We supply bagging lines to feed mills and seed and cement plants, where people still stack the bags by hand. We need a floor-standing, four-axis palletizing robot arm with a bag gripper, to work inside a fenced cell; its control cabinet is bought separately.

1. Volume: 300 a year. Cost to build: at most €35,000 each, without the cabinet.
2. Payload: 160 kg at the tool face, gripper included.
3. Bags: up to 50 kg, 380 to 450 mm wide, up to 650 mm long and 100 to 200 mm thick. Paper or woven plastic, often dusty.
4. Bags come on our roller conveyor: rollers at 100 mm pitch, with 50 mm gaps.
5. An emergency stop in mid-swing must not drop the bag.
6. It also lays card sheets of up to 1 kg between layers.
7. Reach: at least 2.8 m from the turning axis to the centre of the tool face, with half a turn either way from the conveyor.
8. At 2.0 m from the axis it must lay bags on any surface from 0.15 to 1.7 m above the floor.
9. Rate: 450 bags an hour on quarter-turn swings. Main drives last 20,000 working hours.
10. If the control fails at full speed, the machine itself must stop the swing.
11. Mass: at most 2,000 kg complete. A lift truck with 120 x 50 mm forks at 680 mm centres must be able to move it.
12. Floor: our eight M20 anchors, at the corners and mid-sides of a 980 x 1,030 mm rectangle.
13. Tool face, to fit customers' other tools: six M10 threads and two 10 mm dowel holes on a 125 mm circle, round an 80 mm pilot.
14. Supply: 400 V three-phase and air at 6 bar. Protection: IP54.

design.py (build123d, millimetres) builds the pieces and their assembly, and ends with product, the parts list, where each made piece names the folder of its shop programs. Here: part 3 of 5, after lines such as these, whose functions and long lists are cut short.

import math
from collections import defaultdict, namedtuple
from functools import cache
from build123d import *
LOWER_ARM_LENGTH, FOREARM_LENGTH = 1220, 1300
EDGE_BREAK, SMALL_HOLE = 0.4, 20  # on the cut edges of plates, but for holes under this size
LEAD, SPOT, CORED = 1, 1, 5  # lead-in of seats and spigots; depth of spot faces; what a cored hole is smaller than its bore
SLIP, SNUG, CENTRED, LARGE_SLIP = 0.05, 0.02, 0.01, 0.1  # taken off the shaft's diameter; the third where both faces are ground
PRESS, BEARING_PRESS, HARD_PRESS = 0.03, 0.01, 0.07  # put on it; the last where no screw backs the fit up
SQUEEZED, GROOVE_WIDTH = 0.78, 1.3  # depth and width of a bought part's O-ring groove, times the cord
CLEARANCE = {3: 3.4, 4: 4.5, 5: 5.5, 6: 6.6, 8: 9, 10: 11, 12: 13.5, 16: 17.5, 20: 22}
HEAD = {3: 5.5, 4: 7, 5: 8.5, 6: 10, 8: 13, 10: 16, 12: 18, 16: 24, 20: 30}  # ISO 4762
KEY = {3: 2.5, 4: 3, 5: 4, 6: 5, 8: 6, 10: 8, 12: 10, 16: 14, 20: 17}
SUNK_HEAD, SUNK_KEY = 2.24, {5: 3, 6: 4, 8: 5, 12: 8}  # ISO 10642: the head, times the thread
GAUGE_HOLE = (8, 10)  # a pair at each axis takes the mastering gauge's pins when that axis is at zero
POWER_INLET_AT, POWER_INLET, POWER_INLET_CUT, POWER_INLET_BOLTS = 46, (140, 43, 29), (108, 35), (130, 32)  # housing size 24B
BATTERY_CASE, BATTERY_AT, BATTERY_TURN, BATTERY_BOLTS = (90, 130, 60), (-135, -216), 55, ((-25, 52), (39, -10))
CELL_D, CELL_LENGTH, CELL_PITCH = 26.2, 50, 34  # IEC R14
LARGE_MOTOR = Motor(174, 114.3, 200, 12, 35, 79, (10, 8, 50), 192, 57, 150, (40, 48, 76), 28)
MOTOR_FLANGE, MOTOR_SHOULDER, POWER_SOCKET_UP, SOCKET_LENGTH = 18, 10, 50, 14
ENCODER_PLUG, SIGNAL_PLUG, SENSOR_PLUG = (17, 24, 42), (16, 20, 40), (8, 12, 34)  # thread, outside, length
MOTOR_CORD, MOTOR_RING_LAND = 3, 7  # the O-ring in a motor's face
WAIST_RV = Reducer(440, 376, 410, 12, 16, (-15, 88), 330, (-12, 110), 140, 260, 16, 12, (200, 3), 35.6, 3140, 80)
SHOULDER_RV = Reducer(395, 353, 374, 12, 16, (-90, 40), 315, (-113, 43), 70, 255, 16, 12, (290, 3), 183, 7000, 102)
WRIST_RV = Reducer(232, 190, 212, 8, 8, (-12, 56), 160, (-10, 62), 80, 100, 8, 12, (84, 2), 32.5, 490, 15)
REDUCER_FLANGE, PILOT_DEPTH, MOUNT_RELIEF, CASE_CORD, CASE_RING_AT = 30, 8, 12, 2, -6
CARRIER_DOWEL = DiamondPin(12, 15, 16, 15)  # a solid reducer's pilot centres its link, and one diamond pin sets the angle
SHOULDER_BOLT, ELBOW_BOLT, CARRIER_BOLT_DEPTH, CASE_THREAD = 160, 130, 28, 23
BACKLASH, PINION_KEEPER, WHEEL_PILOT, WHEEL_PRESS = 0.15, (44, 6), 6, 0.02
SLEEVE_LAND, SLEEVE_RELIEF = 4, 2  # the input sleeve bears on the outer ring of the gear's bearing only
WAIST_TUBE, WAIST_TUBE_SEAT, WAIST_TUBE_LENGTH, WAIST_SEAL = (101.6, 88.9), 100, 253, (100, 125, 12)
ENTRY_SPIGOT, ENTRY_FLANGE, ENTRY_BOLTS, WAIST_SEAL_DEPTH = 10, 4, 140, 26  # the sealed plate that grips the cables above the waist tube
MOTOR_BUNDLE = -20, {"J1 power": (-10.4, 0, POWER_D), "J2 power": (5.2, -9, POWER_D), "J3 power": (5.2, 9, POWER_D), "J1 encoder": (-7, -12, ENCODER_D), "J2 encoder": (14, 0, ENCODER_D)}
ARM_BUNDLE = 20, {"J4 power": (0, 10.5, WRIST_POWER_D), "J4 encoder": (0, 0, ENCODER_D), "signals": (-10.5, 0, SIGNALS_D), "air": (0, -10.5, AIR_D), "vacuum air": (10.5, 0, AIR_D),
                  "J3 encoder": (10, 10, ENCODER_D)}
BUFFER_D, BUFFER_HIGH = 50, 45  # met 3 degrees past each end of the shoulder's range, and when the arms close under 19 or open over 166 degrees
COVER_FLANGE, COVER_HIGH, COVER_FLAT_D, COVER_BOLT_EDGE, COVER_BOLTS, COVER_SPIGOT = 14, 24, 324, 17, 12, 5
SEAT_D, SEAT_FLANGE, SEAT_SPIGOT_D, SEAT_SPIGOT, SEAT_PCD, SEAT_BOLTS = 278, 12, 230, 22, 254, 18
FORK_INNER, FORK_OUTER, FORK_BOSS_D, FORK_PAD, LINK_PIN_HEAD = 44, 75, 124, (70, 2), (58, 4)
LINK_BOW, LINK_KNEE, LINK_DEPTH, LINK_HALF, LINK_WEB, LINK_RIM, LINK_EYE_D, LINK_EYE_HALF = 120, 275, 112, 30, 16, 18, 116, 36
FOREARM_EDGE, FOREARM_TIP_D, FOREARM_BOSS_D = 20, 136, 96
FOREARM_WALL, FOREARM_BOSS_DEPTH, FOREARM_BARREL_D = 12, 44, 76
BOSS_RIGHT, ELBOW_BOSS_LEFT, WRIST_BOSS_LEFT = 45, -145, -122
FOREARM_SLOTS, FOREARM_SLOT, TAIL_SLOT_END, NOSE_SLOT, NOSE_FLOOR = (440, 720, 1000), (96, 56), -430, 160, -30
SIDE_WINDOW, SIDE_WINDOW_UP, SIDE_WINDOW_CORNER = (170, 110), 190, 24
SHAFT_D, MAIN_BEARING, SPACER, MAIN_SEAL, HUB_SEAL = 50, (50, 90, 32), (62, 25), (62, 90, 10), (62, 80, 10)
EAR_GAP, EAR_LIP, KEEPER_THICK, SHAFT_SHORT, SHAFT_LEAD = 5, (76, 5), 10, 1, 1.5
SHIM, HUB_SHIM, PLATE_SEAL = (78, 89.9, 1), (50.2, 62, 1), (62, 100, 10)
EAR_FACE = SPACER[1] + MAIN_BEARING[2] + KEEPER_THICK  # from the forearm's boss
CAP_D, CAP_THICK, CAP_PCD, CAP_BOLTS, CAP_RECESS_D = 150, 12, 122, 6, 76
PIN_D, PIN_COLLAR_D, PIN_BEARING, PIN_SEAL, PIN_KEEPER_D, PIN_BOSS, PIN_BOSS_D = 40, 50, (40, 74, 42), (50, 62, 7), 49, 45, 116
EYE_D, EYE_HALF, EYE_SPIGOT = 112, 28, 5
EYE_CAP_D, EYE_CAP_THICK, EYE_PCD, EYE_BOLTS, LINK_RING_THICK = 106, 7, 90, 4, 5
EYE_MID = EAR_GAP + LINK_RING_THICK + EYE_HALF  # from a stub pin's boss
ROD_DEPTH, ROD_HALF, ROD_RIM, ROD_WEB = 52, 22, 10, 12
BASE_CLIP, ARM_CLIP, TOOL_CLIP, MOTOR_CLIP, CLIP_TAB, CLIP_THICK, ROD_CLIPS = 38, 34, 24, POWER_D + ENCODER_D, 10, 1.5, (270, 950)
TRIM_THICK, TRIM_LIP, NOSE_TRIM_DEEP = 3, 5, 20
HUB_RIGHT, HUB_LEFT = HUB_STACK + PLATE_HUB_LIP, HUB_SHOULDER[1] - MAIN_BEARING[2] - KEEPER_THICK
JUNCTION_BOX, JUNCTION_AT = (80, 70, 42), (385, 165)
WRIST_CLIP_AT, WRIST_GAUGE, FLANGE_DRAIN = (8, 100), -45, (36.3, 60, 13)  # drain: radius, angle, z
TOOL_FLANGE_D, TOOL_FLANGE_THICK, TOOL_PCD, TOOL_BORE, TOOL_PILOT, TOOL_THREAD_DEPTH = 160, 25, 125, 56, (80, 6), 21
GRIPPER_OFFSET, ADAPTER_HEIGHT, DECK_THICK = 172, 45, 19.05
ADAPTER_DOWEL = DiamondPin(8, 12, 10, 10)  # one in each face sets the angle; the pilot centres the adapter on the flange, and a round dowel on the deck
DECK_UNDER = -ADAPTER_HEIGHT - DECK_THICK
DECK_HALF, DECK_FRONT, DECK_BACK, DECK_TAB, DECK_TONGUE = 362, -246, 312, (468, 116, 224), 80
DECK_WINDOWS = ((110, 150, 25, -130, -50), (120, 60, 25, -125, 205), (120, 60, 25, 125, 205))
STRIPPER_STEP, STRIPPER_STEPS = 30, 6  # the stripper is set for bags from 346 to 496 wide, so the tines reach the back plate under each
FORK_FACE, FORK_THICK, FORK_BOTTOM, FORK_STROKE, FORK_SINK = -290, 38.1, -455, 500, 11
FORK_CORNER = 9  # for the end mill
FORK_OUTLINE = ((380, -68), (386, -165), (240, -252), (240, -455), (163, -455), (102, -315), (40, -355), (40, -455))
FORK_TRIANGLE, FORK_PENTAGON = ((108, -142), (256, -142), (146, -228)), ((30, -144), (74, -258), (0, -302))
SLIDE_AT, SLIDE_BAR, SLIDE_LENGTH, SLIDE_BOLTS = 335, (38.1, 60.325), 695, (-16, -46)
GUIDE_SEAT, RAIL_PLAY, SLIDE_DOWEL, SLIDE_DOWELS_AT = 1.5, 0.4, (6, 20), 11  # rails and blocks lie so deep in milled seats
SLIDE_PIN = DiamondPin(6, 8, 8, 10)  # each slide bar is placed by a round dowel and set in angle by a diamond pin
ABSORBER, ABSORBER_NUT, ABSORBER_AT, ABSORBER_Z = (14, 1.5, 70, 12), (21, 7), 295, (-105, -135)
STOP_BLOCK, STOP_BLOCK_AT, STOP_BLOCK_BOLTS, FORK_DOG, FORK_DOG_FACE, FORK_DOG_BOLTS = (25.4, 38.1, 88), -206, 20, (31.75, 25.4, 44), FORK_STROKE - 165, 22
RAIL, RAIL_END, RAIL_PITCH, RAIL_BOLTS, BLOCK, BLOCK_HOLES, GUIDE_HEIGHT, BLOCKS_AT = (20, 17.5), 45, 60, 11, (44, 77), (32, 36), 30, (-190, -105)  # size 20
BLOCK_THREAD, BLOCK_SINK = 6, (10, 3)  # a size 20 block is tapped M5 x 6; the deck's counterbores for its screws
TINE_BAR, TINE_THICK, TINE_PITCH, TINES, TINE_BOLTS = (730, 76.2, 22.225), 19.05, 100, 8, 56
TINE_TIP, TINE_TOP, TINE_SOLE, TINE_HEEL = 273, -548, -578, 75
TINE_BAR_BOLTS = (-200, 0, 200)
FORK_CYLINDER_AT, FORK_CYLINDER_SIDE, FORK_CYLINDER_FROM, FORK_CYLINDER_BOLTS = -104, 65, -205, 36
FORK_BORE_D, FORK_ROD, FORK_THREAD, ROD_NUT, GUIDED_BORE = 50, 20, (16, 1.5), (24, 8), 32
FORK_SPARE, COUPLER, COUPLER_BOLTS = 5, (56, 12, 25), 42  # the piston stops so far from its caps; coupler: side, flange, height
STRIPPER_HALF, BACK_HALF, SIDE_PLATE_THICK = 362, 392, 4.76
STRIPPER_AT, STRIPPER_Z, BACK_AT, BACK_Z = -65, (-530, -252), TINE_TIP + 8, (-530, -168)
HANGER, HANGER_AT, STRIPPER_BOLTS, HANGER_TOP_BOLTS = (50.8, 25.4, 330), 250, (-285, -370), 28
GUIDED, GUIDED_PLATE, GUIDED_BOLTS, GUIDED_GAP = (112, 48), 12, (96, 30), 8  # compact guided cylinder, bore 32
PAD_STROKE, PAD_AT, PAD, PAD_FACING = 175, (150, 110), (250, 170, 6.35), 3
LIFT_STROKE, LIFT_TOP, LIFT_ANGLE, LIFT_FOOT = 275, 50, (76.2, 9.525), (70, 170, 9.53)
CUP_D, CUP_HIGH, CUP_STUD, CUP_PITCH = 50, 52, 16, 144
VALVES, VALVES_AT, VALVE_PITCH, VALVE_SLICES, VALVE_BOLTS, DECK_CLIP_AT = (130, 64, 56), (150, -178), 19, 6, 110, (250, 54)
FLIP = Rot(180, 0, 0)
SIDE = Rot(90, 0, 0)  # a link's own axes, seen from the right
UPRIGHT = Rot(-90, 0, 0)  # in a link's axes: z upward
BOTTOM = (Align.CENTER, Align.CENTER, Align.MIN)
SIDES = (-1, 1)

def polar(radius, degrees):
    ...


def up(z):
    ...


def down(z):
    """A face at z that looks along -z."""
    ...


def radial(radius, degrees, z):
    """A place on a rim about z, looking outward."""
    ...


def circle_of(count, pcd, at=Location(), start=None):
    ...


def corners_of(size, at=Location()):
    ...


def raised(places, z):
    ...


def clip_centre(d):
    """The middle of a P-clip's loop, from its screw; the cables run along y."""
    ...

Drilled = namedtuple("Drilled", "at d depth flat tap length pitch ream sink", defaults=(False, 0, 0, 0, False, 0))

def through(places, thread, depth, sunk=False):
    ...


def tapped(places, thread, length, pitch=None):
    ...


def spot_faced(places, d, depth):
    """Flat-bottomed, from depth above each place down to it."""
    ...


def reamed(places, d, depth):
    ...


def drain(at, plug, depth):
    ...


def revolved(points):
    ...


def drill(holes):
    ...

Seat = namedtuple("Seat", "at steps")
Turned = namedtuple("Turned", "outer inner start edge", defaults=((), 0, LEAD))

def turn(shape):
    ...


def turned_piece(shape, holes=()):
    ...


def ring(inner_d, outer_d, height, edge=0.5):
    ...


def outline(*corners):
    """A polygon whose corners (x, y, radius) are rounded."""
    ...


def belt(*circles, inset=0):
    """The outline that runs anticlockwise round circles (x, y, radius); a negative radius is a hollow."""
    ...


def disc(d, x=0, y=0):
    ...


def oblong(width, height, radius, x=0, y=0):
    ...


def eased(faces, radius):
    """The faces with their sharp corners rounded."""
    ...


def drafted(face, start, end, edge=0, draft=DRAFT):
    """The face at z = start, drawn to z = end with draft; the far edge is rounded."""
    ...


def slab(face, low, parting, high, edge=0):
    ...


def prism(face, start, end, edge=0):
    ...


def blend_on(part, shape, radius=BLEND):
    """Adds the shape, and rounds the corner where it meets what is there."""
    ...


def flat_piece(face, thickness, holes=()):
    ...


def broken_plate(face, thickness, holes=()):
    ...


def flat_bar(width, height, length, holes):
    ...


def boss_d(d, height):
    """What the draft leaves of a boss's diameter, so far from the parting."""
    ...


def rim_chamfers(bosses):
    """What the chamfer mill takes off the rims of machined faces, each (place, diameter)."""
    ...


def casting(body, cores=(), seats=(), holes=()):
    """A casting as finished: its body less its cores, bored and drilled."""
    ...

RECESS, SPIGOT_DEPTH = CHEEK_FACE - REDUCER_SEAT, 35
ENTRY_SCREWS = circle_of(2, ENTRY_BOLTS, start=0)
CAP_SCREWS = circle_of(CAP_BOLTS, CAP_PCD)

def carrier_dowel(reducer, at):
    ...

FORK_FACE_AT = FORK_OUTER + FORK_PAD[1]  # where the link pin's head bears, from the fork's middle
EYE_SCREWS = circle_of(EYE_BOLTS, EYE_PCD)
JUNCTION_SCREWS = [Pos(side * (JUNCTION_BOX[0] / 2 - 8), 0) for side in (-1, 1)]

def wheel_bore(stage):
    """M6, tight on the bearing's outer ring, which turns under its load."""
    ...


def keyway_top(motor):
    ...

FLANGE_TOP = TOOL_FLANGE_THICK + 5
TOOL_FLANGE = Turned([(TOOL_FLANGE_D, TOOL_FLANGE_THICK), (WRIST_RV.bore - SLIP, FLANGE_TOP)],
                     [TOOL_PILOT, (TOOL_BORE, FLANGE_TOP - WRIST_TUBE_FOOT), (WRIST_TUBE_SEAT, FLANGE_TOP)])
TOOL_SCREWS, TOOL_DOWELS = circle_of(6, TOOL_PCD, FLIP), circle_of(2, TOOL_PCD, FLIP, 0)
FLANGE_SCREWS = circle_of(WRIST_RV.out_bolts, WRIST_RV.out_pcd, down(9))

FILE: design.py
TOOL_FLANGE_HOLES = (tapped(TOOL_SCREWS, 10, TOOL_THREAD_DEPTH) + reamed(TOOL_DOWELS, 10, TOOL_FLANGE_THICK + 1)
                     + through(raised(FLANGE_SCREWS, 9), 8, TOOL_FLANGE_THICK) + spot_faced(FLANGE_SCREWS, 14, 9))

FLANGE_DRAIN_PLACE = radial(TOOL_FLANGE_D / 2, *FLANGE_DRAIN[1:])
FLANGE_RIM_HOLES = (drain(FLANGE_DRAIN_PLACE, "Flange", TOOL_FLANGE_D / 2 - FLANGE_DRAIN[0]) + [Drilled(Pos(*polar(*FLANGE_DRAIN[:2]), FLANGE_TOP), 4, FLANGE_TOP - FLANGE_DRAIN[2])]
                    + reamed([radial(TOOL_FLANGE_D / 2, WRIST_GAUGE, TOOL_FLANGE_THICK / 2)], *GAUGE_HOLE))


def make_tool_flange():
    return turned_piece(TOOL_FLANGE, TOOL_FLANGE_HOLES + FLANGE_RIM_HOLES)


# ---------------------------------------------------------------- Shafts, pins, caps and rods
SHAFT_RIGHT = BOSS_RIGHT + EAR_FACE - KEEPER_THICK  # the right keeper is the shaft's head; the left one draws cones, spacers and forearm together
ELBOW_SHAFT_LENGTH = SHAFT_RIGHT - (HUB_LEFT + KEEPER_THICK + SHAFT_SHORT)
WRIST_SHAFT_LENGTH = SHAFT_RIGHT - (WRIST_BOSS_LEFT - EAR_FACE + KEEPER_THICK + SHAFT_SHORT)
END_THREAD = 25


def pivot_shaft(length):
    return Turned([(SHAFT_D - CENTRED, length)], edge=SHAFT_LEAD), tapped([up(length), FLIP], 12, END_THREAD)


def make_elbow_shaft():
    return turned_piece(*pivot_shaft(ELBOW_SHAFT_LENGTH))


def make_wrist_shaft():
    return turned_piece(*pivot_shaft(WRIST_SHAFT_LENGTH))


SHAFT_SPACER = Turned([SPACER], [(SHAFT_D + 0.1, SPACER[1])], edge=0.5)

def make_spacer():
    return turned_piece(SHAFT_SPACER)


CAP_OUTSIDE = [(MAIN_BEARING[1] - SLIP, 0), (CAP_D, CAP_THICK)]
PIVOT_CAP = Turned(CAP_OUTSIDE, [(CAP_RECESS_D, 3), (0, CAP_THICK)], SHIM[2] - KEEPER_THICK, 1.5)
PIVOT_RING = Turned(CAP_OUTSIDE, [(CAP_RECESS_D, CAP_THICK - HUB_SEAL[2]), (HUB_SEAL[1], CAP_THICK)], -KEEPER_THICK)
CAP_HOLES = through(raised(CAP_SCREWS, CAP_THICK), 6, CAP_THICK, sunk=True)


def make_pivot_cap():
    return turned_piece(PIVOT_CAP, CAP_HOLES)


def make_pivot_ring():
    return turned_piece(PIVOT_RING, CAP_HOLES)


COLLAR = EYE_MID - EYE_HALF + EYE_SPIGOT
STUB_END = COLLAR + PIN_BEARING[2] - SHAFT_SHORT
STUB_PIN = Turned([(PIN_D + PRESS, 0), (PIN_COLLAR_D, COLLAR), (PIN_D + BEARING_PRESS, STUB_END)], start=SHAFT_SHORT - PIN_BOSS)
STUB_PIN_HOLES = tapped([up(STUB_END), down(STUB_PIN.start)], 12, END_THREAD)


def make_stub_pin():
    return turned_piece(STUB_PIN, STUB_PIN_HOLES)


SLEEVE_LENGTH = FORK_OUTER - KEEPER_THICK - PIN_BEARING[2] / 2
LINK_PIN = Turned([(PIN_D + BEARING_PRESS, PIN_BEARING[2] / 2), (PIN_COLLAR_D + HARD_PRESS, FORK_FACE_AT), (LINK_PIN_HEAD[0], FORK_FACE_AT + LINK_PIN_HEAD[1])],
                  start=KEEPER_THICK + SHAFT_SHORT - FORK_OUTER)
LINK_PIN_HOLES = tapped([down(LINK_PIN.start)], 12, END_THREAD)
LINK_SLEEVE = Turned([(PIN_COLLAR_D - SNUG, SLEEVE_LENGTH)], [(PIN_D + SLIP, SLEEVE_LENGTH)], edge=0.5)
LINK_RING = Turned([(PIN_BEARING[1] - SLIP, 0), (EYE_CAP_D, LINK_RING_THICK)], [(PIN_SEAL[1], LINK_RING_THICK)], PIN_BEARING[2] / 2 - LINK_EYE_HALF, 0.5)
LINK_RING_HOLES = through(raised(EYE_SCREWS, LINK_RING_THICK), 5, LINK_RING_THICK, sunk=True)


def make_link_pin():
    return turned_piece(LINK_PIN, LINK_PIN_HOLES)


def make_link_sleeve():
    return turned_piece(LINK_SLEEVE)


def make_link_ring():
    return turned_piece(LINK_RING, LINK_RING_HOLES)


EYE_RING = LINK_RING._replace(start=-EYE_SPIGOT)
EYE_CAP = Turned([(PIN_BEARING[1] - SLIP, 0), (EYE_CAP_D, EYE_CAP_THICK)], [(PIN_SEAL[1], 2.5), (0, EYE_CAP_THICK)], EYE_SPIGOT + PIN_BEARING[2] - 2 * EYE_HALF)
EYE_CAP_HOLES = through(raised(EYE_SCREWS, EYE_CAP_THICK), 5, EYE_CAP_THICK, sunk=True)
ROD_CLIP_PLACES = [Pos(x, ARM_CLIP / 2 - 4, ROD_HALF) * Rot(0, 0, -90) for x in ROD_CLIPS]


def make_eye_ring():
    return turned_piece(EYE_RING, LINK_RING_HOLES)


def make_eye_cap():
    return turned_piece(EYE_CAP, EYE_CAP_HOLES)


def rod_seats(length):
    """Both eyes are bored through from the top; the underside has only its lead-ins."""
    return [Seat(Pos(x, 0) * face, [(PIN_BEARING[1], depth)]) for face, depth in ((up(EYE_HALF), 2 * EYE_HALF + 1), (down(-EYE_HALF), 2 * LEAD)) for x in (0, length)]


def rod_rims(length):
    return [(seat.at, boss_d(EYE_D, EYE_HALF)) for seat in rod_seats(length)]


def rod_holes(length, clips=()):
    return tapped([Pos(x, 0) * face * at for x in (0, length) for face in (up(EYE_HALF), down(-EYE_HALF)) for at in EYE_SCREWS], 5, 13) + tapped(clips, 6, 12)


@cache
def rod_body(length, pads=(), stock=0):
    """An I-beam between two eyes; it is solid at the pads."""
    with BuildSketch() as bays:
        with Locations((length / 2, 0)):
            Rectangle(length - EYE_D - 40, ROD_DEPTH - 2 * ROD_RIM)
        for x in pads:
            add(oblong(30, ROD_DEPTH, 0, x), mode=Mode.SUBTRACT)
    with BuildPart() as rod:
        add(slab(oblong(length, ROD_DEPTH, 10, length / 2), -ROD_HALF, 0, ROD_HALF, 4))
        add([drafted(bay, side * ROD_HALF, side * ROD_WEB / 2, 4, 5) for bay in eased(bays.faces(), 12) for side in SIDES], mode=Mode.SUBTRACT)
        for x in (0, length):
            blend_on(rod, slab(disc(EYE_D, x), -EYE_HALF - stock, 0, EYE_HALF + stock), 5)
            add(drafted(disc(PIN_BEARING[1] - CORED, x), EYE_HALF + stock, -EYE_HALF - stock, draft=1), mode=Mode.SUBTRACT)
    return rod.part


def make_lower_rod():
    return casting(rod_body(LOWER_ARM_LENGTH, ROD_CLIPS), rim_chamfers(rod_rims(LOWER_ARM_LENGTH)), rod_seats(LOWER_ARM_LENGTH), rod_holes(LOWER_ARM_LENGTH, ROD_CLIP_PLACES))


def make_upper_rod():
    return casting(rod_body(FOREARM_LENGTH), rim_chamfers(rod_rims(FOREARM_LENGTH)), rod_seats(FOREARM_LENGTH), rod_holes(FOREARM_LENGTH))


# ---------------------------------------------------------------- Gripper
ADAPTER = Turned([(TOOL_FLANGE_D - 10, 0), (TOOL_PILOT[0] - SLIP, TOOL_PILOT[1] - 1)], [(TOOL_BORE, TOOL_PILOT[1] - 1)], -ADAPTER_HEIGHT)
ADAPTER_SCREWS = circle_of(2, TOOL_PCD, FLIP, 60)  # they keep the adapter on the deck
ADAPTER_HOLES = (through(raised(TOOL_SCREWS, ADAPTER_HEIGHT), 10, ADAPTER_HEIGHT) + tapped(raised(ADAPTER_SCREWS, ADAPTER_HEIGHT), 8, 20)
                 + [hole for at, d in zip(raised(TOOL_DOWELS, ADAPTER_HEIGHT), (ADAPTER_DOWEL.shank_d, 10)) for hole in reamed([at], d, ADAPTER_HEIGHT + 1)])

FORK_INSIDE = FORK_FACE + FORK_THICK
BLOCK_PLACES = [Pos(side * SLIDE_AT, y) for side in SIDES for y in BLOCKS_AT]
# The left blocks lie against their seat's shoulder; the right ones have play there, and follow their rail
BLOCK_SEATS = [oblong(BLOCK[0] + 2, BLOCKS_AT[1] - BLOCKS_AT[0] + BLOCK[1] + 20, 9, side * (SLIDE_AT + 1 - play), sum(BLOCKS_AT) / 2) for side, play in zip(SIDES, (0, 1))]
DECK_CLIP = Pos(*DECK_CLIP_AT) * FLIP
HANGER_PLACES = [Pos(side * HANGER_AT, STRIPPER_AT - SIDE_PLATE_THICK - HANGER[1] / 2) for side in SIDES]
HANGER_PLACES += [Pos(side * HANGER_AT, BACK_AT + SIDE_PLATE_THICK + HANGER[1] / 2) * Rot(0, 0, 180) for side in SIDES]
PAD_PLACES = [Pos(side * PAD_AT[0], PAD_AT[1]) for side in SIDES]
FORK_CYLINDER_STROKE = FORK_STROKE + 2 * FORK_SPARE
FORK_CYLINDER_LENGTH, CYLINDER_CAP = FORK_CYLINDER_STROKE + 106, 30
LIFT_Y = (DECK_TAB[1] + DECK_TAB[2]) / 2
# Screws that go down through the deck, by what they hold
DECK_SCREWS = {
    "block": [at for block in BLOCK_PLACES for at in corners_of(BLOCK_HOLES, block)],
    "hanger": [at * Pos(side * HANGER_TOP_BOLTS / 2, 0) for at in HANGER_PLACES for side in SIDES],
    "pad": [at for pad in PAD_PLACES for at in corners_of(GUIDED_BOLTS, pad)],
    "fork": corners_of((FORK_CYLINDER_BOLTS, FORK_CYLINDER_LENGTH - CYLINDER_CAP), Pos(0, FORK_CYLINDER_FROM + FORK_CYLINDER_LENGTH / 2)),
    "valves": [Pos(VALVES_AT[0] + side * VALVE_BOLTS / 2, VALVES_AT[1]) for side in SIDES],
    "stop": [Pos(i * ABSORBER_AT, STOP_BLOCK_AT + j * STOP_BLOCK_BOLTS / 2) for i in SIDES for j in SIDES],
    "spare": [Pos(0, -STRIPPER_STEP * k) * at * Pos(side * HANGER_TOP_BOLTS / 2, 0) for k in range(1, STRIPPER_STEPS) for at in HANGER_PLACES[:2] for side in SIDES],
    "angle": [Pos(DECK_TAB[0] - 48, LIFT_Y + side * 32) for side in SIDES],
}
BLOCK_SCREWS = raised(DECK_SCREWS["block"], DECK_THICK - BLOCK_SINK[1])
BLOCK_SPOTS = spot_faced(BLOCK_SCREWS, *BLOCK_SINK)
DECK_HOLES = (
    [hole for what, thread in (("block", 5), ("hanger", 8), ("pad", 8), ("fork", 8), ("stop", 8), ("valves", 5))
     for hole in through(raised(DECK_SCREWS[what], DECK_THICK), thread, DECK_THICK)] + BLOCK_SPOTS
    + [hole._replace(sink=hole.d + 2 * EDGE_BREAK) for hole in through(raised(DECK_SCREWS["spare"], DECK_THICK), 8, DECK_THICK)]
    + tapped(raised(DECK_SCREWS["angle"], DECK_THICK), 8, DECK_THICK + 3) + tapped([DECK_CLIP], 6, DECK_THICK + 2)
    + [hole._replace(at=Pos(GRIPPER_OFFSET, 0) * hole.at) for hole in
       through(TOOL_SCREWS, 10, DECK_THICK) + through(ADAPTER_SCREWS, 8, DECK_THICK) + reamed(TOOL_DOWELS, 10, DECK_THICK + 1)]
)


def make_adapter():
    return turned_piece(ADAPTER, ADAPTER_HOLES)


def deck_face():
    tongue = mirrored([(DECK_TONGUE / 2, DECK_BACK), (DECK_TONGUE / 2, FORK_CYLINDER_FROM + FORK_CYLINDER_LENGTH)], 12)  # over the fork's cylinder
    with BuildSketch() as deck:
        add(outline((-DECK_HALF, DECK_FRONT, 12), (DECK_HALF, DECK_FRONT, 12), (DECK_HALF, DECK_TAB[1], 16), (*DECK_TAB[:2], 4), (*DECK_TAB[::2], 4),
                    (DECK_HALF, DECK_TAB[2], 16), (DECK_HALF, DECK_BACK, 12), *tongue, (-DECK_HALF, DECK_BACK, 12)))
        add([oblong(*window) for window in DECK_WINDOWS], mode=Mode.SUBTRACT)
        add(disc(TOOL_BORE, GRIPPER_OFFSET), mode=Mode.SUBTRACT)
    return deck.face()


def make_deck():
    with BuildPart() as deck:
        add(broken_plate(deck_face(), DECK_THICK))
        extrude(BLOCK_SEATS, GUIDE_SEAT, dir=(0, 0, 1), mode=Mode.SUBTRACT)
        drill(DECK_HOLES)
    return deck.part


ABSORBER_FACES = [Pos(0, -STOP_BLOCK[1] / 2, STOP_BLOCK[2] + z - DECK_UNDER) * SIDE for z in ABSORBER_Z]
STOP_BLOCK_HOLES = (tapped([Pos(0, side * STOP_BLOCK_BOLTS / 2, STOP_BLOCK[2]) for side in SIDES], 8, 23)
                    + tapped(ABSORBER_FACES, ABSORBER[0], STOP_BLOCK[1] + 3, ABSORBER[1]))
FORK_DOG_SCREWS = [(FORK_DOG[2] + side * FORK_DOG_BOLTS) / 2 for side in SIDES]
FORK_DOG_HOLES = tapped([radial(FORK_DOG[0] / 2, 0, z) for z in FORK_DOG_SCREWS], 8, FORK_DOG[0] + 3)


def make_stop_block():
    return flat_bar(*STOP_BLOCK, STOP_BLOCK_HOLES)


def make_fork_dog():
    return flat_bar(*FORK_DOG, FORK_DOG_HOLES)


SLIDE_TOP = DECK_UNDER + 2 * GUIDE_SEAT - GUIDE_HEIGHT
FORK_SLIDE_SCREWS = [Pos(side * SLIDE_AT, SLIDE_TOP + drop, FORK_THICK - FORK_SINK) for side in SIDES for drop in SLIDE_BOLTS]
SLIDE_DOWELS = [Pos(side * SLIDE_DOWELS_AT, sum(SLIDE_BOLTS) / 2) for side in SIDES]  # from the top of a slide bar
FORK_DOWELS = [Pos(side * SLIDE_AT, SLIDE_TOP) * at * FLIP for side in SIDES for at in SLIDE_DOWELS]
FORK_SPOTS = spot_faced(FORK_SLIDE_SCREWS, 18, FORK_SINK)
FORK_FEET = [Pos(x, FORK_BOTTOM, FORK_THICK / 2) * SIDE for x in TINE_BAR_BOLTS]
COUPLER_PLACE, COUPLER_SCREWS = Pos(0, FORK_CYLINDER_AT) * FLIP, corners_of((COUPLER_BOLTS, COUPLER_BOLTS))
FORK_PLATE_HOLES = (through(FORK_SLIDE_SCREWS, 10, FORK_THICK - FORK_SINK) + FORK_SPOTS + reamed(FORK_DOWELS, SLIDE_DOWEL[0], SLIDE_DOWEL[1] / 2)
                    + tapped(FORK_FEET, 12, 28) + tapped([COUPLER_PLACE * at for at in COUPLER_SCREWS], 6, 15))


def mirrored(points, radius):
    return [(x, y, radius) for x, y in points] + [(-x, y, radius) for x, y in reversed(points) if x]


def fork_plate_face():
    with BuildSketch() as plate:
        add(outline(*mirrored(FORK_OUTLINE, FORK_CORNER)))
        add([outline(*((side * x, y, FORK_CORNER) for x, y in FORK_TRIANGLE)) for side in SIDES], mode=Mode.SUBTRACT)
        add(outline(*mirrored(FORK_PENTAGON, FORK_CORNER)), mode=Mode.SUBTRACT)
    return plate.face()


def make_fork_plate():
    return broken_plate(fork_plate_face(), FORK_THICK, FORK_PLATE_HOLES)


RAIL_SCREWS = [Pos(0, 0, RAIL_END + RAIL_PITCH * k) * UPRIGHT for k in range(RAIL_BOLTS)]
RAIL_SEAT_PLACE = Pos(0, SLIDE_BAR[1] / 2 - GUIDE_SEAT, SLIDE_LENGTH / 2) * UPRIGHT
RAIL_SEAT = oblong(RAIL[0] + RAIL_PLAY, SLIDE_LENGTH + 40, 9, RAIL_PLAY / 2)  # the rail is screwed down against one flank
DOG_CROSS_HOLES = [Pos(0, ABSORBER_Z[1] - SLIDE_TOP + SLIDE_BAR[1] / 2, FORK_INSIDE + SLIDE_LENGTH - FORK_DOG_FACE - z) for z in FORK_DOG_SCREWS]
SLIDE_BAR_DOWELS = [Pos(0, SLIDE_BAR[1] / 2, SLIDE_LENGTH) * at for at in SLIDE_DOWELS]
SLIDE_BAR_HOLES = (tapped([Pos(0, SLIDE_BAR[1] / 2 - GUIDE_SEAT) * at for at in RAIL_SCREWS], 5, 13)
                   + tapped([Pos(0, SLIDE_BAR[1] / 2 + drop, SLIDE_LENGTH) for drop in SLIDE_BOLTS], 10, 26)
                   + reamed(SLIDE_BAR_DOWELS[:1], SLIDE_DOWEL[0], SLIDE_DOWEL[1] / 2 + 1) + reamed(SLIDE_BAR_DOWELS[1:], SLIDE_PIN.head_d, SLIDE_PIN.head + 1)
                   + through([at * radial(SLIDE_BAR[0] / 2, 0, 0) for at in DOG_CROSS_HOLES], 8, SLIDE_BAR[0]))


def make_slide_bar():
    with BuildPart() as bar:
        Box(*SLIDE_BAR, SLIDE_LENGTH, align=BOTTOM)
        extrude(RAIL_SEAT_PLACE * RAIL_SEAT, GUIDE_SEAT, dir=(0, 1, 0), mode=Mode.SUBTRACT)
        drill(SLIDE_BAR_HOLES)
    return bar.part


TINES_AT = [TINE_PITCH * (k - (TINES - 1) / 2) for k in range(TINES)]
TINE_Y, TINE_HEAD = FORK_FACE + FORK_THICK / 2, FORK_BOTTOM - TINE_BAR[2]
TINE_SCREWS = [Pos(side * TINE_BOLTS / 2, TINE_BAR[2] / 2, TINE_BAR[0] / 2 + x) * UPRIGHT for x in TINES_AT for side in SIDES]
TINE_BAR_SCREWS = [Pos(0, -TINE_BAR[2] / 2, TINE_BAR[0] / 2 + x) * SIDE for x in TINE_BAR_BOLTS]
TINE_BAR_HOLES = through(TINE_SCREWS, 8, TINE_BAR[2]) + through(TINE_BAR_SCREWS, 12, TINE_BAR[2])
TINE_HOLES = tapped([Pos(TINE_Y + side * TINE_BOLTS / 2, TINE_HEAD, TINE_THICK / 2) * UPRIGHT for side in SIDES], 8, 21)


def make_tine_bar():
    return flat_bar(*TINE_BAR[1:], TINE_BAR[0], TINE_BAR_HOLES)


def tine_face():
    back, front = TINE_Y - TINE_BAR[1] / 2, TINE_Y + TINE_BAR[1] / 2
    return outline((back, TINE_HEAD, 2), (back, TINE_SOLE, TINE_HEEL), (TINE_TIP - 330, TINE_SOLE, 200), (TINE_TIP, TINE_TOP - 14, 4),
                   (TINE_TIP, TINE_TOP - 4, 4), (TINE_TIP - 70, TINE_TOP, 100), (front, TINE_TOP, 45), (front, TINE_HEAD, 2))


def make_tine():
    return broken_plate(tine_face(), TINE_THICK, TINE_HOLES)


HANGER_SIDE_SCREWS = [Pos(0, HANGER[1] / 2, z - DECK_UNDER + HANGER[2]) * UPRIGHT for z in STRIPPER_BOLTS]
HANGER_HOLES = tapped([Pos(side * HANGER_TOP_BOLTS / 2, 0, HANGER[2]) for side in SIDES], 8, 23) + tapped(HANGER_SIDE_SCREWS, 8, 18)


def make_hanger():
    return flat_bar(*HANGER, HANGER_HOLES)


def side_plate_face(half, low, high, corner, slots):
    with BuildSketch() as plate:
        add(oblong(2 * half, high - low, corner, 0, (low + high) / 2))
        with Locations([(side * HANGER_AT, z) for side in SIDES for z in STRIPPER_BOLTS]):
            Circle(CLEARANCE[8] / 2, mode=Mode.SUBTRACT)
        for x in slots:
            add(oblong(18, 70, 8, x, -365), mode=Mode.SUBTRACT)
    return plate.face()


def stripper_face():
    return side_plate_face(STRIPPER_HALF, *STRIPPER_Z, 45, (-312, 312))


def back_plate_face():
    return side_plate_face(BACK_HALF, *BACK_Z, 8, ())


def make_stripper_plate():
    return broken_plate(stripper_face(), SIDE_PLATE_THICK)


def make_back_plate():
    return broken_plate(back_plate_face(), SIDE_PLATE_THICK)


PAD_CORNER, FACING_HOLE = 30, 16
PAD_HOLES = through(corners_of(GUIDED_BOLTS, FLIP), 6, PAD[2], sunk=True)
CUPS = [Pos(0, side * CUP_PITCH / 2) * FLIP for side in SIDES]
FOOT_HOLES = through(corners_of(GUIDED_BOLTS[::-1], FLIP), 6, LIFT_FOOT[2], sunk=True) + tapped(CUPS, 10, LIFT_FOOT[2] + 3)


def pad_face():
    return oblong(*PAD[:2], PAD_CORNER)


def make_pressure_pad():
    return flat_piece(pad_face(), PAD[2], PAD_HOLES)


def make_pad_facing():
    """Rubber that grips the bag; its holes leave the pad's screws free."""
    return flat_piece(pad_face(), PAD_FACING, [Drilled(at, FACING_HOLE, PAD_FACING + 1) for at in corners_of(GUIDED_BOLTS, FLIP)])


def foot_face():
    return oblong(*LIFT_FOOT[:2], 12)


def make_cup_foot():
    return flat_piece(foot_face(), LIFT_FOOT[2], FOOT_HOLES)


ANGLE_LENGTH = DECK_TAB[2] - DECK_TAB[1]
ANGLE_FOOT_SCREWS = [Pos(48, LIFT_ANGLE[1], ANGLE_LENGTH / 2 + side * 32) * UPRIGHT for side in SIDES]
ANGLE_BACK_SCREWS = corners_of((44, 26), Pos(LIFT_ANGLE[1], 48, ANGLE_LENGTH / 2) * Rot(0, 90, 0))
ANGLE_HOLES = through(ANGLE_FOOT_SCREWS, 8, LIFT_ANGLE[1]) + through(ANGLE_BACK_SCREWS, 6, LIFT_ANGLE[1])


def make_lift_bracket():
    leg, wall = LIFT_ANGLE
    return flat_piece(outline((0, 0, 0), (leg, 0, 0), (leg, wall, 0), (wall, wall, 0), (wall, leg, 0), (0, leg, 0)), ANGLE_LENGTH, ANGLE_HOLES)


# ---------------------------------------------------------------- Bought parts
def stack(*steps, start=0):
    """A round part from (diameter, up to z) steps, with sharp edges."""
    return turned_piece(Turned(steps, start=start, edge=0.2))


def hexagon(across):
    return outline(*((*polar(across / math.sqrt(3), 60 * k), 0) for k in range(6)))


def threads(holes):
    """The tapped holes of a piece, as the product lists them."""
    return [thread(hole.at, hole.tap, hole.pitch, hole.length, male=False) for hole in holes if hole.tap]


def thread(at, d, pitch, length, male=True):
    return {"male": male, "d": d, "pitch": pitch, "from": list(at.position), "to": list((at * up(-length)).position)}


@cache
def make_cap_screw(d, length):
    with BuildPart() as screw:
        head = HEAD[d] / 2
        add(revolved([(0, -length), (d / 2 - 0.6, -length), (d / 2, 0.6 - length), (d / 2, 0), (head, 0), (head, 0.9 * d), (head - 0.09 * d, d), (0, d)]))
        extrude(up(d) * hexagon(KEY[d]), 0.55 * d, dir=(0, 0, -1), mode=Mode.SUBTRACT)
    return screw.part


@cache
def make_sunk_screw(d, length):
    with BuildPart() as screw:
        head = SUNK_HEAD * d / 2
        add(revolved([(0, -length), (0.4 * d, -length), (d / 2, 0.1 * d - length), (d / 2, d / 2 - head), (head, 0), (0, 0)]))
        extrude(hexagon(SUNK_KEY[d]), 0.44 * d, dir=(0, 0, -1), mode=Mode.SUBTRACT)
    return screw.part


@cache
def make_button_screw(d, length):
    with BuildPart() as screw:
        with BuildSketch(Plane.XZ):
            with BuildLine():
                side = Polyline((0.36 * d, 0.55 * d), (0, 0.55 * d), (0, -length), (d / 2 - 0.6, -length), (d / 2, 0.6 - length), (d / 2, 0), (0.875 * d, 0), (0.875 * d, 0.08 * d))
                RadiusArc(side @ 1, side @ 0, -0.9 * d)
            make_face()
        revolve(axis=Axis.Z)
        extrude(up(0.55 * d) * hexagon(SUNK_KEY[d]), 0.33 * d, dir=(0, 0, -1), mode=Mode.SUBTRACT)
    return screw.part


def make_drain_plug(d, length):
    with BuildPart() as plug:
        add(stack((d, 0), start=-length))
        extrude(hexagon(2 * round(d / 4.4)), length / 2, dir=(0, 0, -1), mode=Mode.SUBTRACT)
    return plug.part


def make_dowel(d, length):
    return turned_piece(Turned([(d, length)], edge=min(LEAD, d / 10)))


def make_diamond_pin(shank_d, shank, d, head):
    """The shank is pressed in under z = 0. The head bears on two narrow lands that look along y, and gives way along x."""
    land, waist = d / 8, 0.4 * d
    with BuildPart() as pin:
        turn(Turned([(shank_d + BEARING_PRESS, 0), (d - CENTRED, head)], start=-shank, edge=0.8))
        for side in SIDES:
            relief = outline(*((side * x, y, 0) for x, y in ((land, -d / 2), (d, -d / 2), (d, d / 2), (land, d / 2), (waist, 0))))
            extrude(relief, head, dir=(0, 0, 1), mode=Mode.SUBTRACT)
    return pin.part


def make_thin_nut(d, across, high):
    with BuildPart() as nut:
        extrude(hexagon(across), high, dir=(0, 0, 1))
        add(turned_piece(Turned([(1.16 * across, high)], edge=1.5)), mode=Mode.INTERSECT)
        Hole(d / 2)
    return nut.part


def ring_groove(inside, cord):
    """In the face z = 0, for an O-ring that lies at half its depth."""
    return prism(disc(inside + cord * (1 + GROOVE_WIDTH)) - disc(inside + cord * (1 - GROOVE_WIDTH)), 0, SQUEEZED * cord)


def make_o_ring(inside, cord):
    with BuildPart() as o_ring:
        Torus((inside + cord) / 2, cord / 2)
    return o_ring.part


def make_lip_seal(inside, outside, width):
    r, big = inside / 2, outside / 2
    return revolved([(r, 2), (r + 2, 0), (big - 0.5, 0), (big, 0.5), (big, width), (big - 1.5, width), (big - 1.5, 2), (r + 3, 2), (r + 1.5, width - 1), (r, width - 2)])


RACE_GAP = 0.05


def make_bearing_cone():
    """Inner ring and rollers of a tapered roller bearing; its small end is up."""
    r, big, width = MAIN_BEARING[0] / 2, MAIN_BEARING[1] / 2, MAIN_BEARING[2]
    return revolved([(r, 1), (r + 1, 0), (big - 6, 0), (big - 4, 3), (big - 9, width), (r + 1, width), (r, width - 1)])


def make_bearing_cup():
    big, width = MAIN_BEARING[1] / 2, MAIN_BEARING[2]
    return revolved([(big - 4 + RACE_GAP, 3), (big - 0.5, 3), (big, 3.5), (big, width - 1), (big - 1, width), (big - 9 + RACE_GAP, width)])


def pin_race(gap):
    """Where the two rows of tapered rollers meet the outer ring."""
    big, width = PIN_BEARING[1] / 2 + gap, PIN_BEARING[2]
    return [(big - 8, 0), (big - 4, 4), (big - 8, width / 2), (big - 4, width - 4), (big - 8, width)]


def make_pin_bearing_inner():
    r, width = PIN_BEARING[0] / 2, PIN_BEARING[2]
    return revolved([(r, 1), (r + 1, 0), *pin_race(0), (r + 1, width), (r, width - 1)])


def make_pin_bearing_outer():
    big, width = PIN_BEARING[1] / 2, PIN_BEARING[2]
    return revolved([(big - 1, 0), (big, 1), (big, width - 1), (big - 1, width), *pin_race(RACE_GAP)[::-1]])


def ball_race(size, gap=0):
    """Where a thin bearing's balls meet its outer ring."""
    inside, outside, width = size
    r = (inside + outside) / 4 - 2 + gap
    return [(r, 0), (r, 0.2 * width), (r + 4, width / 2), (r, 0.8 * width), (r, width)]


def make_ball_bearing_inner(size):
    r, width = size[0] / 2, size[2]
    return revolved([(r, 0.6), (r + 0.6, 0), *ball_race(size), (r + 0.6, width), (r, width - 0.6)])


def make_ball_bearing_outer(size):
    big, width = size[1] / 2, size[2]
    race = ball_race(size, RACE_GAP)
    return revolved([(big - 0.6, 0), (big, 0.6), (big, width - 0.6), (big - 0.6, width), (big - 3, width), *race[-2:0:-1], (big - 3, 0)])


# Servomotor: the face is z = 0 and the shaft points to -z
# Its bearings' hubs reach in under the end windings. The large one's air gap is 118 across and 116 long, so 40 N m ask 16 kPa of it
MOTOR_BEARING_WIDTH, MOTOR_PILOT, MOTOR_SHIELD, END_WINDING, WINDING_GAP, BRAKE_END = 18, 4, 12, 10, 2, 40


def motor_inside(motor):
    """Journal, room, where the winding's room ends, and where the brake's begins."""
    winding_end = motor.body - BRAKE_END
    return motor.shaft + 5, motor.side - 10, winding_end, winding_end - END_WINDING + MOTOR_BEARING_WIDTH + 2


def motor_stack(motor):
    """The stator's bore, and where its laminations begin and end."""
    _, room, winding_end, _ = motor_inside(motor)
    return round(0.72 * room), MOTOR_SHIELD + WINDING_GAP + END_WINDING, winding_end - WINDING_GAP - END_WINDING


def power_socket(motor):
    return Pos(0, -motor.side / 2 - SOCKET_LENGTH, POWER_SOCKET_UP) * SIDE


def encoder_socket(motor):
    return Pos(0, -motor.cap_d / 2 - SOCKET_LENGTH, motor.body + motor.cap / 2) * SIDE


def motor_bearings(motor):
    return [up(4), up(motor_inside(motor)[2] - END_WINDING)]


def motor_ring(motor):
    return round(motor.pilot) + MOTOR_RING_LAND, MOTOR_CORD


def make_motor_frame(motor):
    journal, room, winding_end, brake = motor_inside(motor)
    with BuildPart() as frame:
        with BuildSketch():
            Rectangle(motor.side, motor.side)
            Circle(motor.pcd / 2 + motor.bolt + 2, mode=Mode.INTERSECT)
        extrude(amount=MOTOR_FLANGE)
        with BuildSketch(Plane.XY.offset(MOTOR_FLANGE)):
            RegularPolygon(motor.side / 2 - 2, 8, major_radius=False, rotation=22.5)
        extrude(amount=motor.body - MOTOR_FLANGE)
        add(stack((motor.pilot - SNUG, 0), start=-MOTOR_PILOT))
        add(power_socket(motor) * stack((motor.plug[1], -10), (motor.plug[0], 0), start=-SOCKET_LENGTH - 4))
        add(stack((journal + 1, 4), (2 * journal, 4 + MOTOR_BEARING_WIDTH), (room - 10, winding_end - END_WINDING), (2 * journal, brake - 2),
                  (journal + 12, brake), (room, motor.body - 5), (22, motor.body + 1), start=-MOTOR_PILOT - 1), mode=Mode.SUBTRACT)
        add(prism(disc(room) - disc(2 * journal + 12), MOTOR_SHIELD, winding_end), mode=Mode.SUBTRACT)
        add(ring_groove(*motor_ring(motor)), mode=Mode.SUBTRACT)
        drill(through(circle_of(4, motor.pcd, up(MOTOR_FLANGE)), motor.bolt, MOTOR_FLANGE))
    return frame.part


def make_motor_stator(motor):
    room, (bore_d, start, end) = motor_inside(motor)[1], motor_stack(motor)
    return turned_piece(Turned([(room - 14, start), (room, end), (room - 14, end + END_WINDING)], [(bore_d, end + END_WINDING)], start - END_WINDING, 3))


def key_place(motor):
    return Pos(motor.shaft / 2 + 3 - motor.key[1] / 2, 0, -MOTOR_SHOULDER - 5 - motor.key[2] / 2) * Rot(0, 90, 0)


def make_key(motor, tight=0):
    width, height, length = motor.key
    with BuildPart() as key:
        with BuildSketch():
            SlotOverall(length, width - tight)
        extrude(amount=height / 2, both=True)
    return key.part


def rotor_holes(motor):
    return tapped([down(-motor.reach)], 8, 20)


def make_motor_rotor(motor):
    (journal, _, winding_end, brake), (bore_d, start, end) = motor_inside(motor), motor_stack(motor)
    with BuildPart() as rotor:
        turn(Turned([(motor.shaft, -MOTOR_SHOULDER), (journal, 4.1 + MOTOR_BEARING_WIDTH), (journal + 8, start), (bore_d - 2, end),
                     (journal + 8, winding_end - END_WINDING - 0.1), (journal, brake + 8), (0.6 * motor.side, brake + 12), (20, motor.body + 14), (48, motor.body + 15.5)], start=-motor.reach, edge=0.5))
        add(key_place(motor) * make_key(motor, PRESS), mode=Mode.SUBTRACT)
        drill(rotor_holes(motor))
    return rotor.part


def make_motor_bearing(motor):
    journal = motor_inside(motor)[0]
    return ring(journal + 0.04, 2 * journal, MOTOR_BEARING_WIDTH)


def make_motor_brake(motor):
    journal, room, _, brake = motor_inside(motor)
    return turned_piece(Turned([(room, motor.body - 5)], [(journal + 6, brake + 7.8), (0.6 * motor.side + 4, brake + 12.2), (30, motor.body - 5)], brake))


def make_encoder(motor):
    """Housing and circuit board round the disc on the rotor's end."""
    return turned_piece(Turned([(70, motor.body + 20), (80, motor.body + 22)], [(56, motor.body + 18), (0, motor.body + 22)], motor.body, 0.3))


def make_motor_cap(motor):
    with BuildPart() as cap:
        with BuildSketch(Plane.XY.offset(motor.body)):
            RegularPolygon(motor.cap_d / 2, 8, major_radius=False, rotation=22.5)
        extrude(amount=motor.cap - 14)
        fillet(cap.edges().filter_by(Axis.Z), 14)
        fillet(cap.faces().sort_by(Axis.Z)[-1].edges(), 5)
        add(drafted(disc(motor.cap_d - 26), motor.body + motor.cap - 14, motor.body + motor.cap, 6, 8))
        add(encoder_socket(motor) * stack((ENCODER_PLUG[1], -10), (ENCODER_PLUG[0], 0), start=-SOCKET_LENGTH - 2))
        add(stack((motor.cap_d - 8, motor.body + motor.cap - 18), (motor.cap_d - 40, motor.body + motor.cap - 4), start=motor.body - 1), mode=Mode.SUBTRACT)
    return cap.part


def make_plug(size):
    """A keyed round plug with its coupling nut; z = 0 is the socket's mouth."""
    thread_d, outside, length = size
    return turned_piece(Turned([(outside, 8), (round(0.8 * outside), length - 22), (round(0.6 * outside), length - 10)], [(thread_d, 0), (0, length - 10)], -9))


# Cycloidal reducer: case with its pin ring, two main bearings, carrier with discs and cranks, and input gear
MAIN_RING, HOLLOW = 16, (WAIST_RV, WRIST_RV)


def reducer_bearings(reducer):
    return [up(reducer.case[0] + 6), up(reducer.case[1] - 6 - MAIN_RING)]


def make_reducer_case(reducer):
    low, high = reducer.case
    seal_d, ring_d = reducer.carrier_d + 0.1, reducer.carrier_d + 14
    inner = [(seal_d, low + 6), (ring_d, low + 6 + MAIN_RING), (reducer.carrier_d - 8, high - 6 - MAIN_RING), (ring_d, high - 6), (seal_d, high)]
    holes = through(circle_of(reducer.bolts, reducer.pcd, up(REDUCER_FLANGE)), reducer.bolt, REDUCER_FLANGE)
    spigot, half = reducer.body - SNUG, GROOVE_WIDTH * CASE_CORD / 2
    outer = [(spigot, CASE_RING_AT - half), (reducer.body - 2 * SQUEEZED * CASE_CORD, CASE_RING_AT + half), (spigot, 0), (reducer.flange, REDUCER_FLANGE), (reducer.body - 2, high)]
    return turned_piece(Turned(outer, inner, low, 0.8), holes)


def case_ring(reducer):
    return reducer.body - 2 * CASE_CORD, CASE_CORD


def make_reducer_bearing(reducer):
    return ring(reducer.carrier_d - 11.9, reducer.carrier_d + 14, MAIN_RING)


def carrier_seat(reducer, bolt):
    """Where the heads of a solid reducer's through bolts bear."""
    return circle_of(reducer.out_bolts, reducer.out_pcd, up(reducer.carrier[0] + bolt - CARRIER_BOLT_DEPTH))


def carrier_taps(reducer):
    return tapped(circle_of(reducer.out_bolts, reducer.out_pcd, up(reducer.carrier[1])), reducer.out_bolt, 2 * reducer.out_bolt)

def carrier_through(reducer, bolt):
    heads = carrier_seat(reducer, bolt)
    dowel = reamed([carrier_dowel(reducer, down(reducer.carrier[0]))], CARRIER_DOWEL.head_d, CARRIER_DOWEL.head + 2)
    return through(heads, reducer.out_bolt, bolt) + spot_faced(heads, HEAD[reducer.out_bolt] + 2, 35) + dowel


def output_face(reducer):
    """With z into the carrier. The hollow reducers hang the other way up."""
    return down(reducer.carrier[1]) if reducer in HOLLOW else up(reducer.carrier[0])


def make_reducer_carrier(reducer, holes):
    low, high = reducer.carrier
    d = reducer.carrier_d - LARGE_SLIP
    outer = [(d, reducer.case[0] + 5.9), (d - 12, reducer.case[1] - 5.9), (d, high)]
    with BuildPart() as carrier:
        turn(Turned(outer, [(reducer.bore, 4), (reducer.bore + 14, 14)] * (reducer in HOLLOW) + [(reducer.bore, high)], low, 0.8))
        add(output_face(reducer) * ring_groove(*reducer.ring), mode=Mode.SUBTRACT)
        drill(holes)
    return carrier.part


MOTOR_FACE, INPUT_GEAR_END = RECESS + COVER_HIGH + SEAT_FLANGE, -20  # from a shoulder reducer's seat


def make_input_gear():
    """The shoulder reducers' input gear, bored and keyed for the motor; a draw bolt holds it against the shaft's end."""
    d, motor, end = SHOULDER_RV.bore - 0.1, LARGE_MOTOR, MOTOR_FACE - MOTOR_SHOULDER - 1
    bottom = MOTOR_FACE - motor.reach
    with BuildPart() as gear:
        turn(Turned([(d, 40), (54, end)], [(CLEARANCE[8], bottom), (motor.shaft + SNUG, end)], INPUT_GEAR_END, 0.8))
        with Locations((0, 0, bottom)):
            Box(keyway_top(motor), motor.key[0], end, align=(Align.MIN, Align.CENTER, Align.MIN), mode=Mode.SUBTRACT)
    return gear.part


def sleeve_taps(stage):
    return tapped(circle_of(6, stage.pcd, up(stage.wheel_up)), stage.bolt, 14)


def make_input_sleeve(reducer, stage):
    """A hollow reducer's input gear, with the flange for the centre gear; z up."""
    d, top = reducer.bore - 0.1, stage.wheel_up + WHEEL_PILOT
    outer = [(d, -13.9), (d + 13, -4.1), (d, stage.wheel_up - 14), (stage.pcd + 2 * stage.bolt + 4, stage.wheel_up), (wheel_bore(stage) - SNUG, top)]
    return turned_piece(Turned(outer, [(stage.bore, top - SLEEVE_RELIEF), (stage.bearing[1] - 2 * SLEEVE_LAND, top)], -45, 0.8), sleeve_taps(stage))


def make_buffer():
    return turned_piece(Turned([(10, 0), (BUFFER_D, BUFFER_HIGH)], start=-15, edge=2))


def make_nipple():
    with BuildPart() as nipple:
        extrude(hexagon(9), 4, dir=(0, 0, 1))
        add(stack((6, 0), (4, 8), (6.5, 12), start=-8))
    return nipple.part


def make_lifting_eye():
    with BuildPart() as eye:
        add(stack((20, 0), (40, 14), start=-30))
        with Locations(up(35) * SIDE):
            Torus(28, 8)
    return eye.part


POWER_INLET_FLANGE = 4


def make_power_inlet():
    length, width, high = POWER_INLET
    with BuildPart() as inlet:
        add(prism(oblong(length, width, 5), 0, POWER_INLET_FLANGE))
        add(prism(oblong(length - 20, width, 5), POWER_INLET_FLANGE, high))
        add(prism(oblong(POWER_INLET_CUT[0] - 2, POWER_INLET_CUT[1] - 1, 2), -14, 0))
        add(prism(oblong(*POWER_INLET_CUT, 2), 12, high), mode=Mode.SUBTRACT)
        drill(through(corners_of(POWER_INLET_BOLTS, up(POWER_INLET_FLANGE)), 4, POWER_INLET_FLANGE))
    return inlet.part


LUG_THICK, LUG_LENGTH = 1, 26


def make_earth_lug():
    with BuildPart() as lug:
        extrude(belt((0, 0, 6), (LUG_LENGTH - 3, 0, 3)), LUG_THICK, dir=(0, 0, 1))
        add(Pos(LUG_LENGTH, 0, 3.2) * Rot(0, 90, 0) * stack((6, 0), start=-12))
        drill(through([up(LUG_THICK)], 6, LUG_THICK))
    return lug.part


def make_bush(hole):
    """Lines the mouth of a tube or hole, whose face is z = 0."""
    return turned_piece(Turned([(hole, 0), (hole + 4, 3)], [(hole - 4, 3)], -12, 0.8))


def make_cable_entry():
    """A split plate with a rubber insert for each line, on a spigot with a gasket."""
    with BuildPart() as plate:
        add(prism(belt((ENTRY_BOLTS / 2, 0, 7), (0, 0, WAIST_SEAL[1] / 2 + 4), (-ENTRY_BOLTS / 2, 0, 7), (0, 0, WAIST_SEAL[1] / 2 + 4)), 0, ENTRY_FLANGE))
        add(stack((WAIST_SEAL[1] - LARGE_SLIP, 0), start=-ENTRY_SPIGOT))
        drill([Drilled(Pos(x, middle + y, ENTRY_FLANGE), d, ENTRY_FLANGE + ENTRY_SPIGOT + 1) for middle, lines in (MOTOR_BUNDLE, ARM_BUNDLE) for x, y, d in lines.values()])
        drill(through(raised(ENTRY_SCREWS, ENTRY_FLANGE), 5, ENTRY_FLANGE))
    return plate.part


def make_panel_socket(thread_d):
    with BuildPart() as socket:
        extrude(hexagon(thread_d + 6), 6, dir=(0, 0, 1))
        add(turned_piece(Turned([(thread_d, 24)], [(0, 10), (thread_d - 6, 24)], -14, 0.5)))
    return socket.part


CELL_BORES = [Pos(side * CELL_PITCH / 2, -BATTERY_CASE[1] / 2, 34) * SIDE for side in SIDES]
BATTERY_LID_SCREWS = [Pos(0, -BATTERY_CASE[1] / 2, z) * SIDE for z in (16, 52)]
BATTERY_TAPS = tapped(BATTERY_LID_SCREWS, 4, 10)


def make_battery_case():
    with BuildPart() as case:
        add(drafted(oblong(*BATTERY_CASE[:2], 8), 0, BATTERY_CASE[2], 4, 0))
        drill([Drilled(at, CELL_D + 0.6, 2 * CELL_LENGTH, flat=True) for at in CELL_BORES] + BATTERY_TAPS)
        drill(through([Pos(*at, BATTERY_CASE[2]) for at in BATTERY_BOLTS], 6, BATTERY_CASE[2]))
    return case.part


def make_battery_lid():
    return flat_piece(oblong(70, 48, 14), 6, through([Pos(0, side * 18, 6) for side in SIDES], 4, 6))


def make_cell():
    return stack((CELL_D, CELL_LENGTH - 1.5), (7, CELL_LENGTH))


def make_junction_box():
    with BuildPart() as box:
        add(drafted(oblong(*JUNCTION_BOX[:2], 6), 0, JUNCTION_BOX[2], 3, 0))
        drill(through(raised(JUNCTION_SCREWS, JUNCTION_BOX[2]), 5, JUNCTION_BOX[2]))
        add([at * stack((SIGNAL_PLUG[0], 0), start=-14) for at in JUNCTION_SOCKETS])
    return box.part


JUNCTION_SOCKETS = [Pos(-JUNCTION_BOX[0] / 2 - 12, side * 18, JUNCTION_BOX[2] / 2 + 6) * Rot(0, -90, 0) for side in SIDES]


def make_clip(d):
    with BuildPart() as clip:
        with Locations(clip_centre(d) * SIDE):
            Cylinder(d / 2 + CLIP_THICK, 16)
        with Locations((-8, 0, 0)):
            Box(d / 2 + CLIP_TAB + 8, 16, 2 * CLIP_THICK, align=(Align.MIN, Align.CENTER, Align.MIN))
        with Locations(clip_centre(d) * SIDE):
            Cylinder(d / 2, 16, mode=Mode.SUBTRACT)
        drill(through([up(2 * CLIP_THICK)], 6, 2 * CLIP_THICK))
    return clip.part


def make_window_trim():
    """Runs round the forearm's open window; its lip lies on the outside, z = 0."""
    def rim(out):
        return oblong(SIDE_WINDOW[0] + 2 * out, SIDE_WINDOW[1] + 2 * out, SIDE_WINDOW_CORNER + out)

    with BuildPart() as trim:
        extrude(rim(TRIM_LIP), TRIM_THICK, dir=(0, 0, 1))
        extrude(rim(-1), FOREARM_WALL + TRIM_THICK, dir=(0, 0, -1))
        add(prism(rim(-1 - TRIM_THICK), -FOREARM_WALL - TRIM_THICK, TRIM_THICK), mode=Mode.SUBTRACT)
        fillet(trim.faces().sort_by(Axis.Z)[-1].edges(), 2)
    return trim.part


def make_nose_trim():
    """Lines the mouth of the nose's slot: both sides and the end, about the wrist's pivot."""
    radius, half, far = FOREARM_TIP_D / 2 + 1 + TRIM_THICK, FOREARM_SLOT[1] / 2, 2 * NOSE_SLOT
    edge = (-NOSE_SLOT - 40, 10, radius), (0, 0, radius)
    with BuildPart() as trim:
        with BuildSketch():
            add(belt(*edge))
            add(belt(*edge, inset=NOSE_TRIM_DEEP), mode=Mode.SUBTRACT)
            add(oblong(far, far, 0, 0, NOSE_FLOOR + far / 2), mode=Mode.INTERSECT)
        extrude(amount=half, both=True)
        add(prism(oblong(far, far, 0, TRIM_THICK), TRIM_THICK - half, half - TRIM_THICK), mode=Mode.SUBTRACT)
    return trim.part


def rail_face(gap=0):
    half, high = RAIL[0] / 2 + gap, RAIL[1] + gap
    return outline(*mirrored([(half, 0), (half, 8), (half - 2.5, 10.5), (half, 13), (half, high)], 0))


def make_rail():
    heads = [Pos(0, RAIL[1] - 8.5) * at for at in RAIL_SCREWS]
    return flat_piece(rail_face(), SLIDE_LENGTH - 5, through(heads, 5, RAIL[1]) + spot_faced(heads, 9.5, 9))


BLOCK_TAPS = tapped(corners_of(BLOCK_HOLES), 5, BLOCK_THREAD)


def make_guide_block():
    with BuildPart() as block:
        add(prism(oblong(*BLOCK, 2), 4.6 - GUIDE_HEIGHT, 0))
        add(up(-GUIDE_HEIGHT) * SIDE * prism(rail_face(0.03), -BLOCK[1], BLOCK[1]), mode=Mode.SUBTRACT)
        drill(BLOCK_TAPS)
    return block.part


# Air cylinders: z = 0 is the closed end and the rod points to -z
PISTON, CYLINDER_END = 12, 14
FORK_CYLINDER_RISE = DECK_UNDER - FORK_CYLINDER_AT
FORK_CYLINDER_TAPS = tapped(corners_of((FORK_CYLINDER_BOLTS, FORK_CYLINDER_LENGTH - CYLINDER_CAP), Pos(0, FORK_CYLINDER_RISE, -FORK_CYLINDER_LENGTH / 2) * UPRIGHT), 8, 18)
FORK_ROD_END = FORK_INSIDE + COUPLER[2] - FORK_CYLINDER_FROM - FORK_CYLINDER_LENGTH
FORK_PORTS = [Pos(-FORK_CYLINDER_SIDE / 2 - 10, 0, z) * Rot(0, -90, 0) for z in (-CYLINDER_CAP / 2, CYLINDER_CAP / 2 - FORK_CYLINDER_LENGTH)]


def cylinder_room(bore_d, stroke, rod_d, length, start):
    return stack((rod_d + 0.06, -start - stroke - PISTON), (bore_d, -start), start=-length - 1)


def make_fork_cylinder():
    side, length = FORK_CYLINDER_SIDE, FORK_CYLINDER_LENGTH
    with BuildPart() as barrel:
        add(prism(oblong(side - 4, side - 4, 8), -length, 0))
        end = oblong(side, side / 2 + FORK_CYLINDER_RISE, 3, 0, FORK_CYLINDER_RISE / 2 - side / 4)
        add([prism(end, z, z + CYLINDER_CAP) for z in (-length, -CYLINDER_CAP)])
        add([at * stack((15, 0), start=-12) for at in FORK_PORTS])
        add(cylinder_room(FORK_BORE_D, FORK_CYLINDER_STROKE, FORK_ROD, length, 40 - FORK_SPARE), mode=Mode.SUBTRACT)
        drill(FORK_CYLINDER_TAPS)
    return barrel.part


def make_fork_piston():
    return stack((FORK_THREAD[0], FORK_ROD_END + 10), (FORK_ROD, -40 - PISTON), (FORK_BORE_D - 0.06, -40), start=FORK_ROD_END - 22)


COUPLER_TAPS = tapped([up(COUPLER[2])], FORK_THREAD[0], COUPLER[2], FORK_THREAD[1])
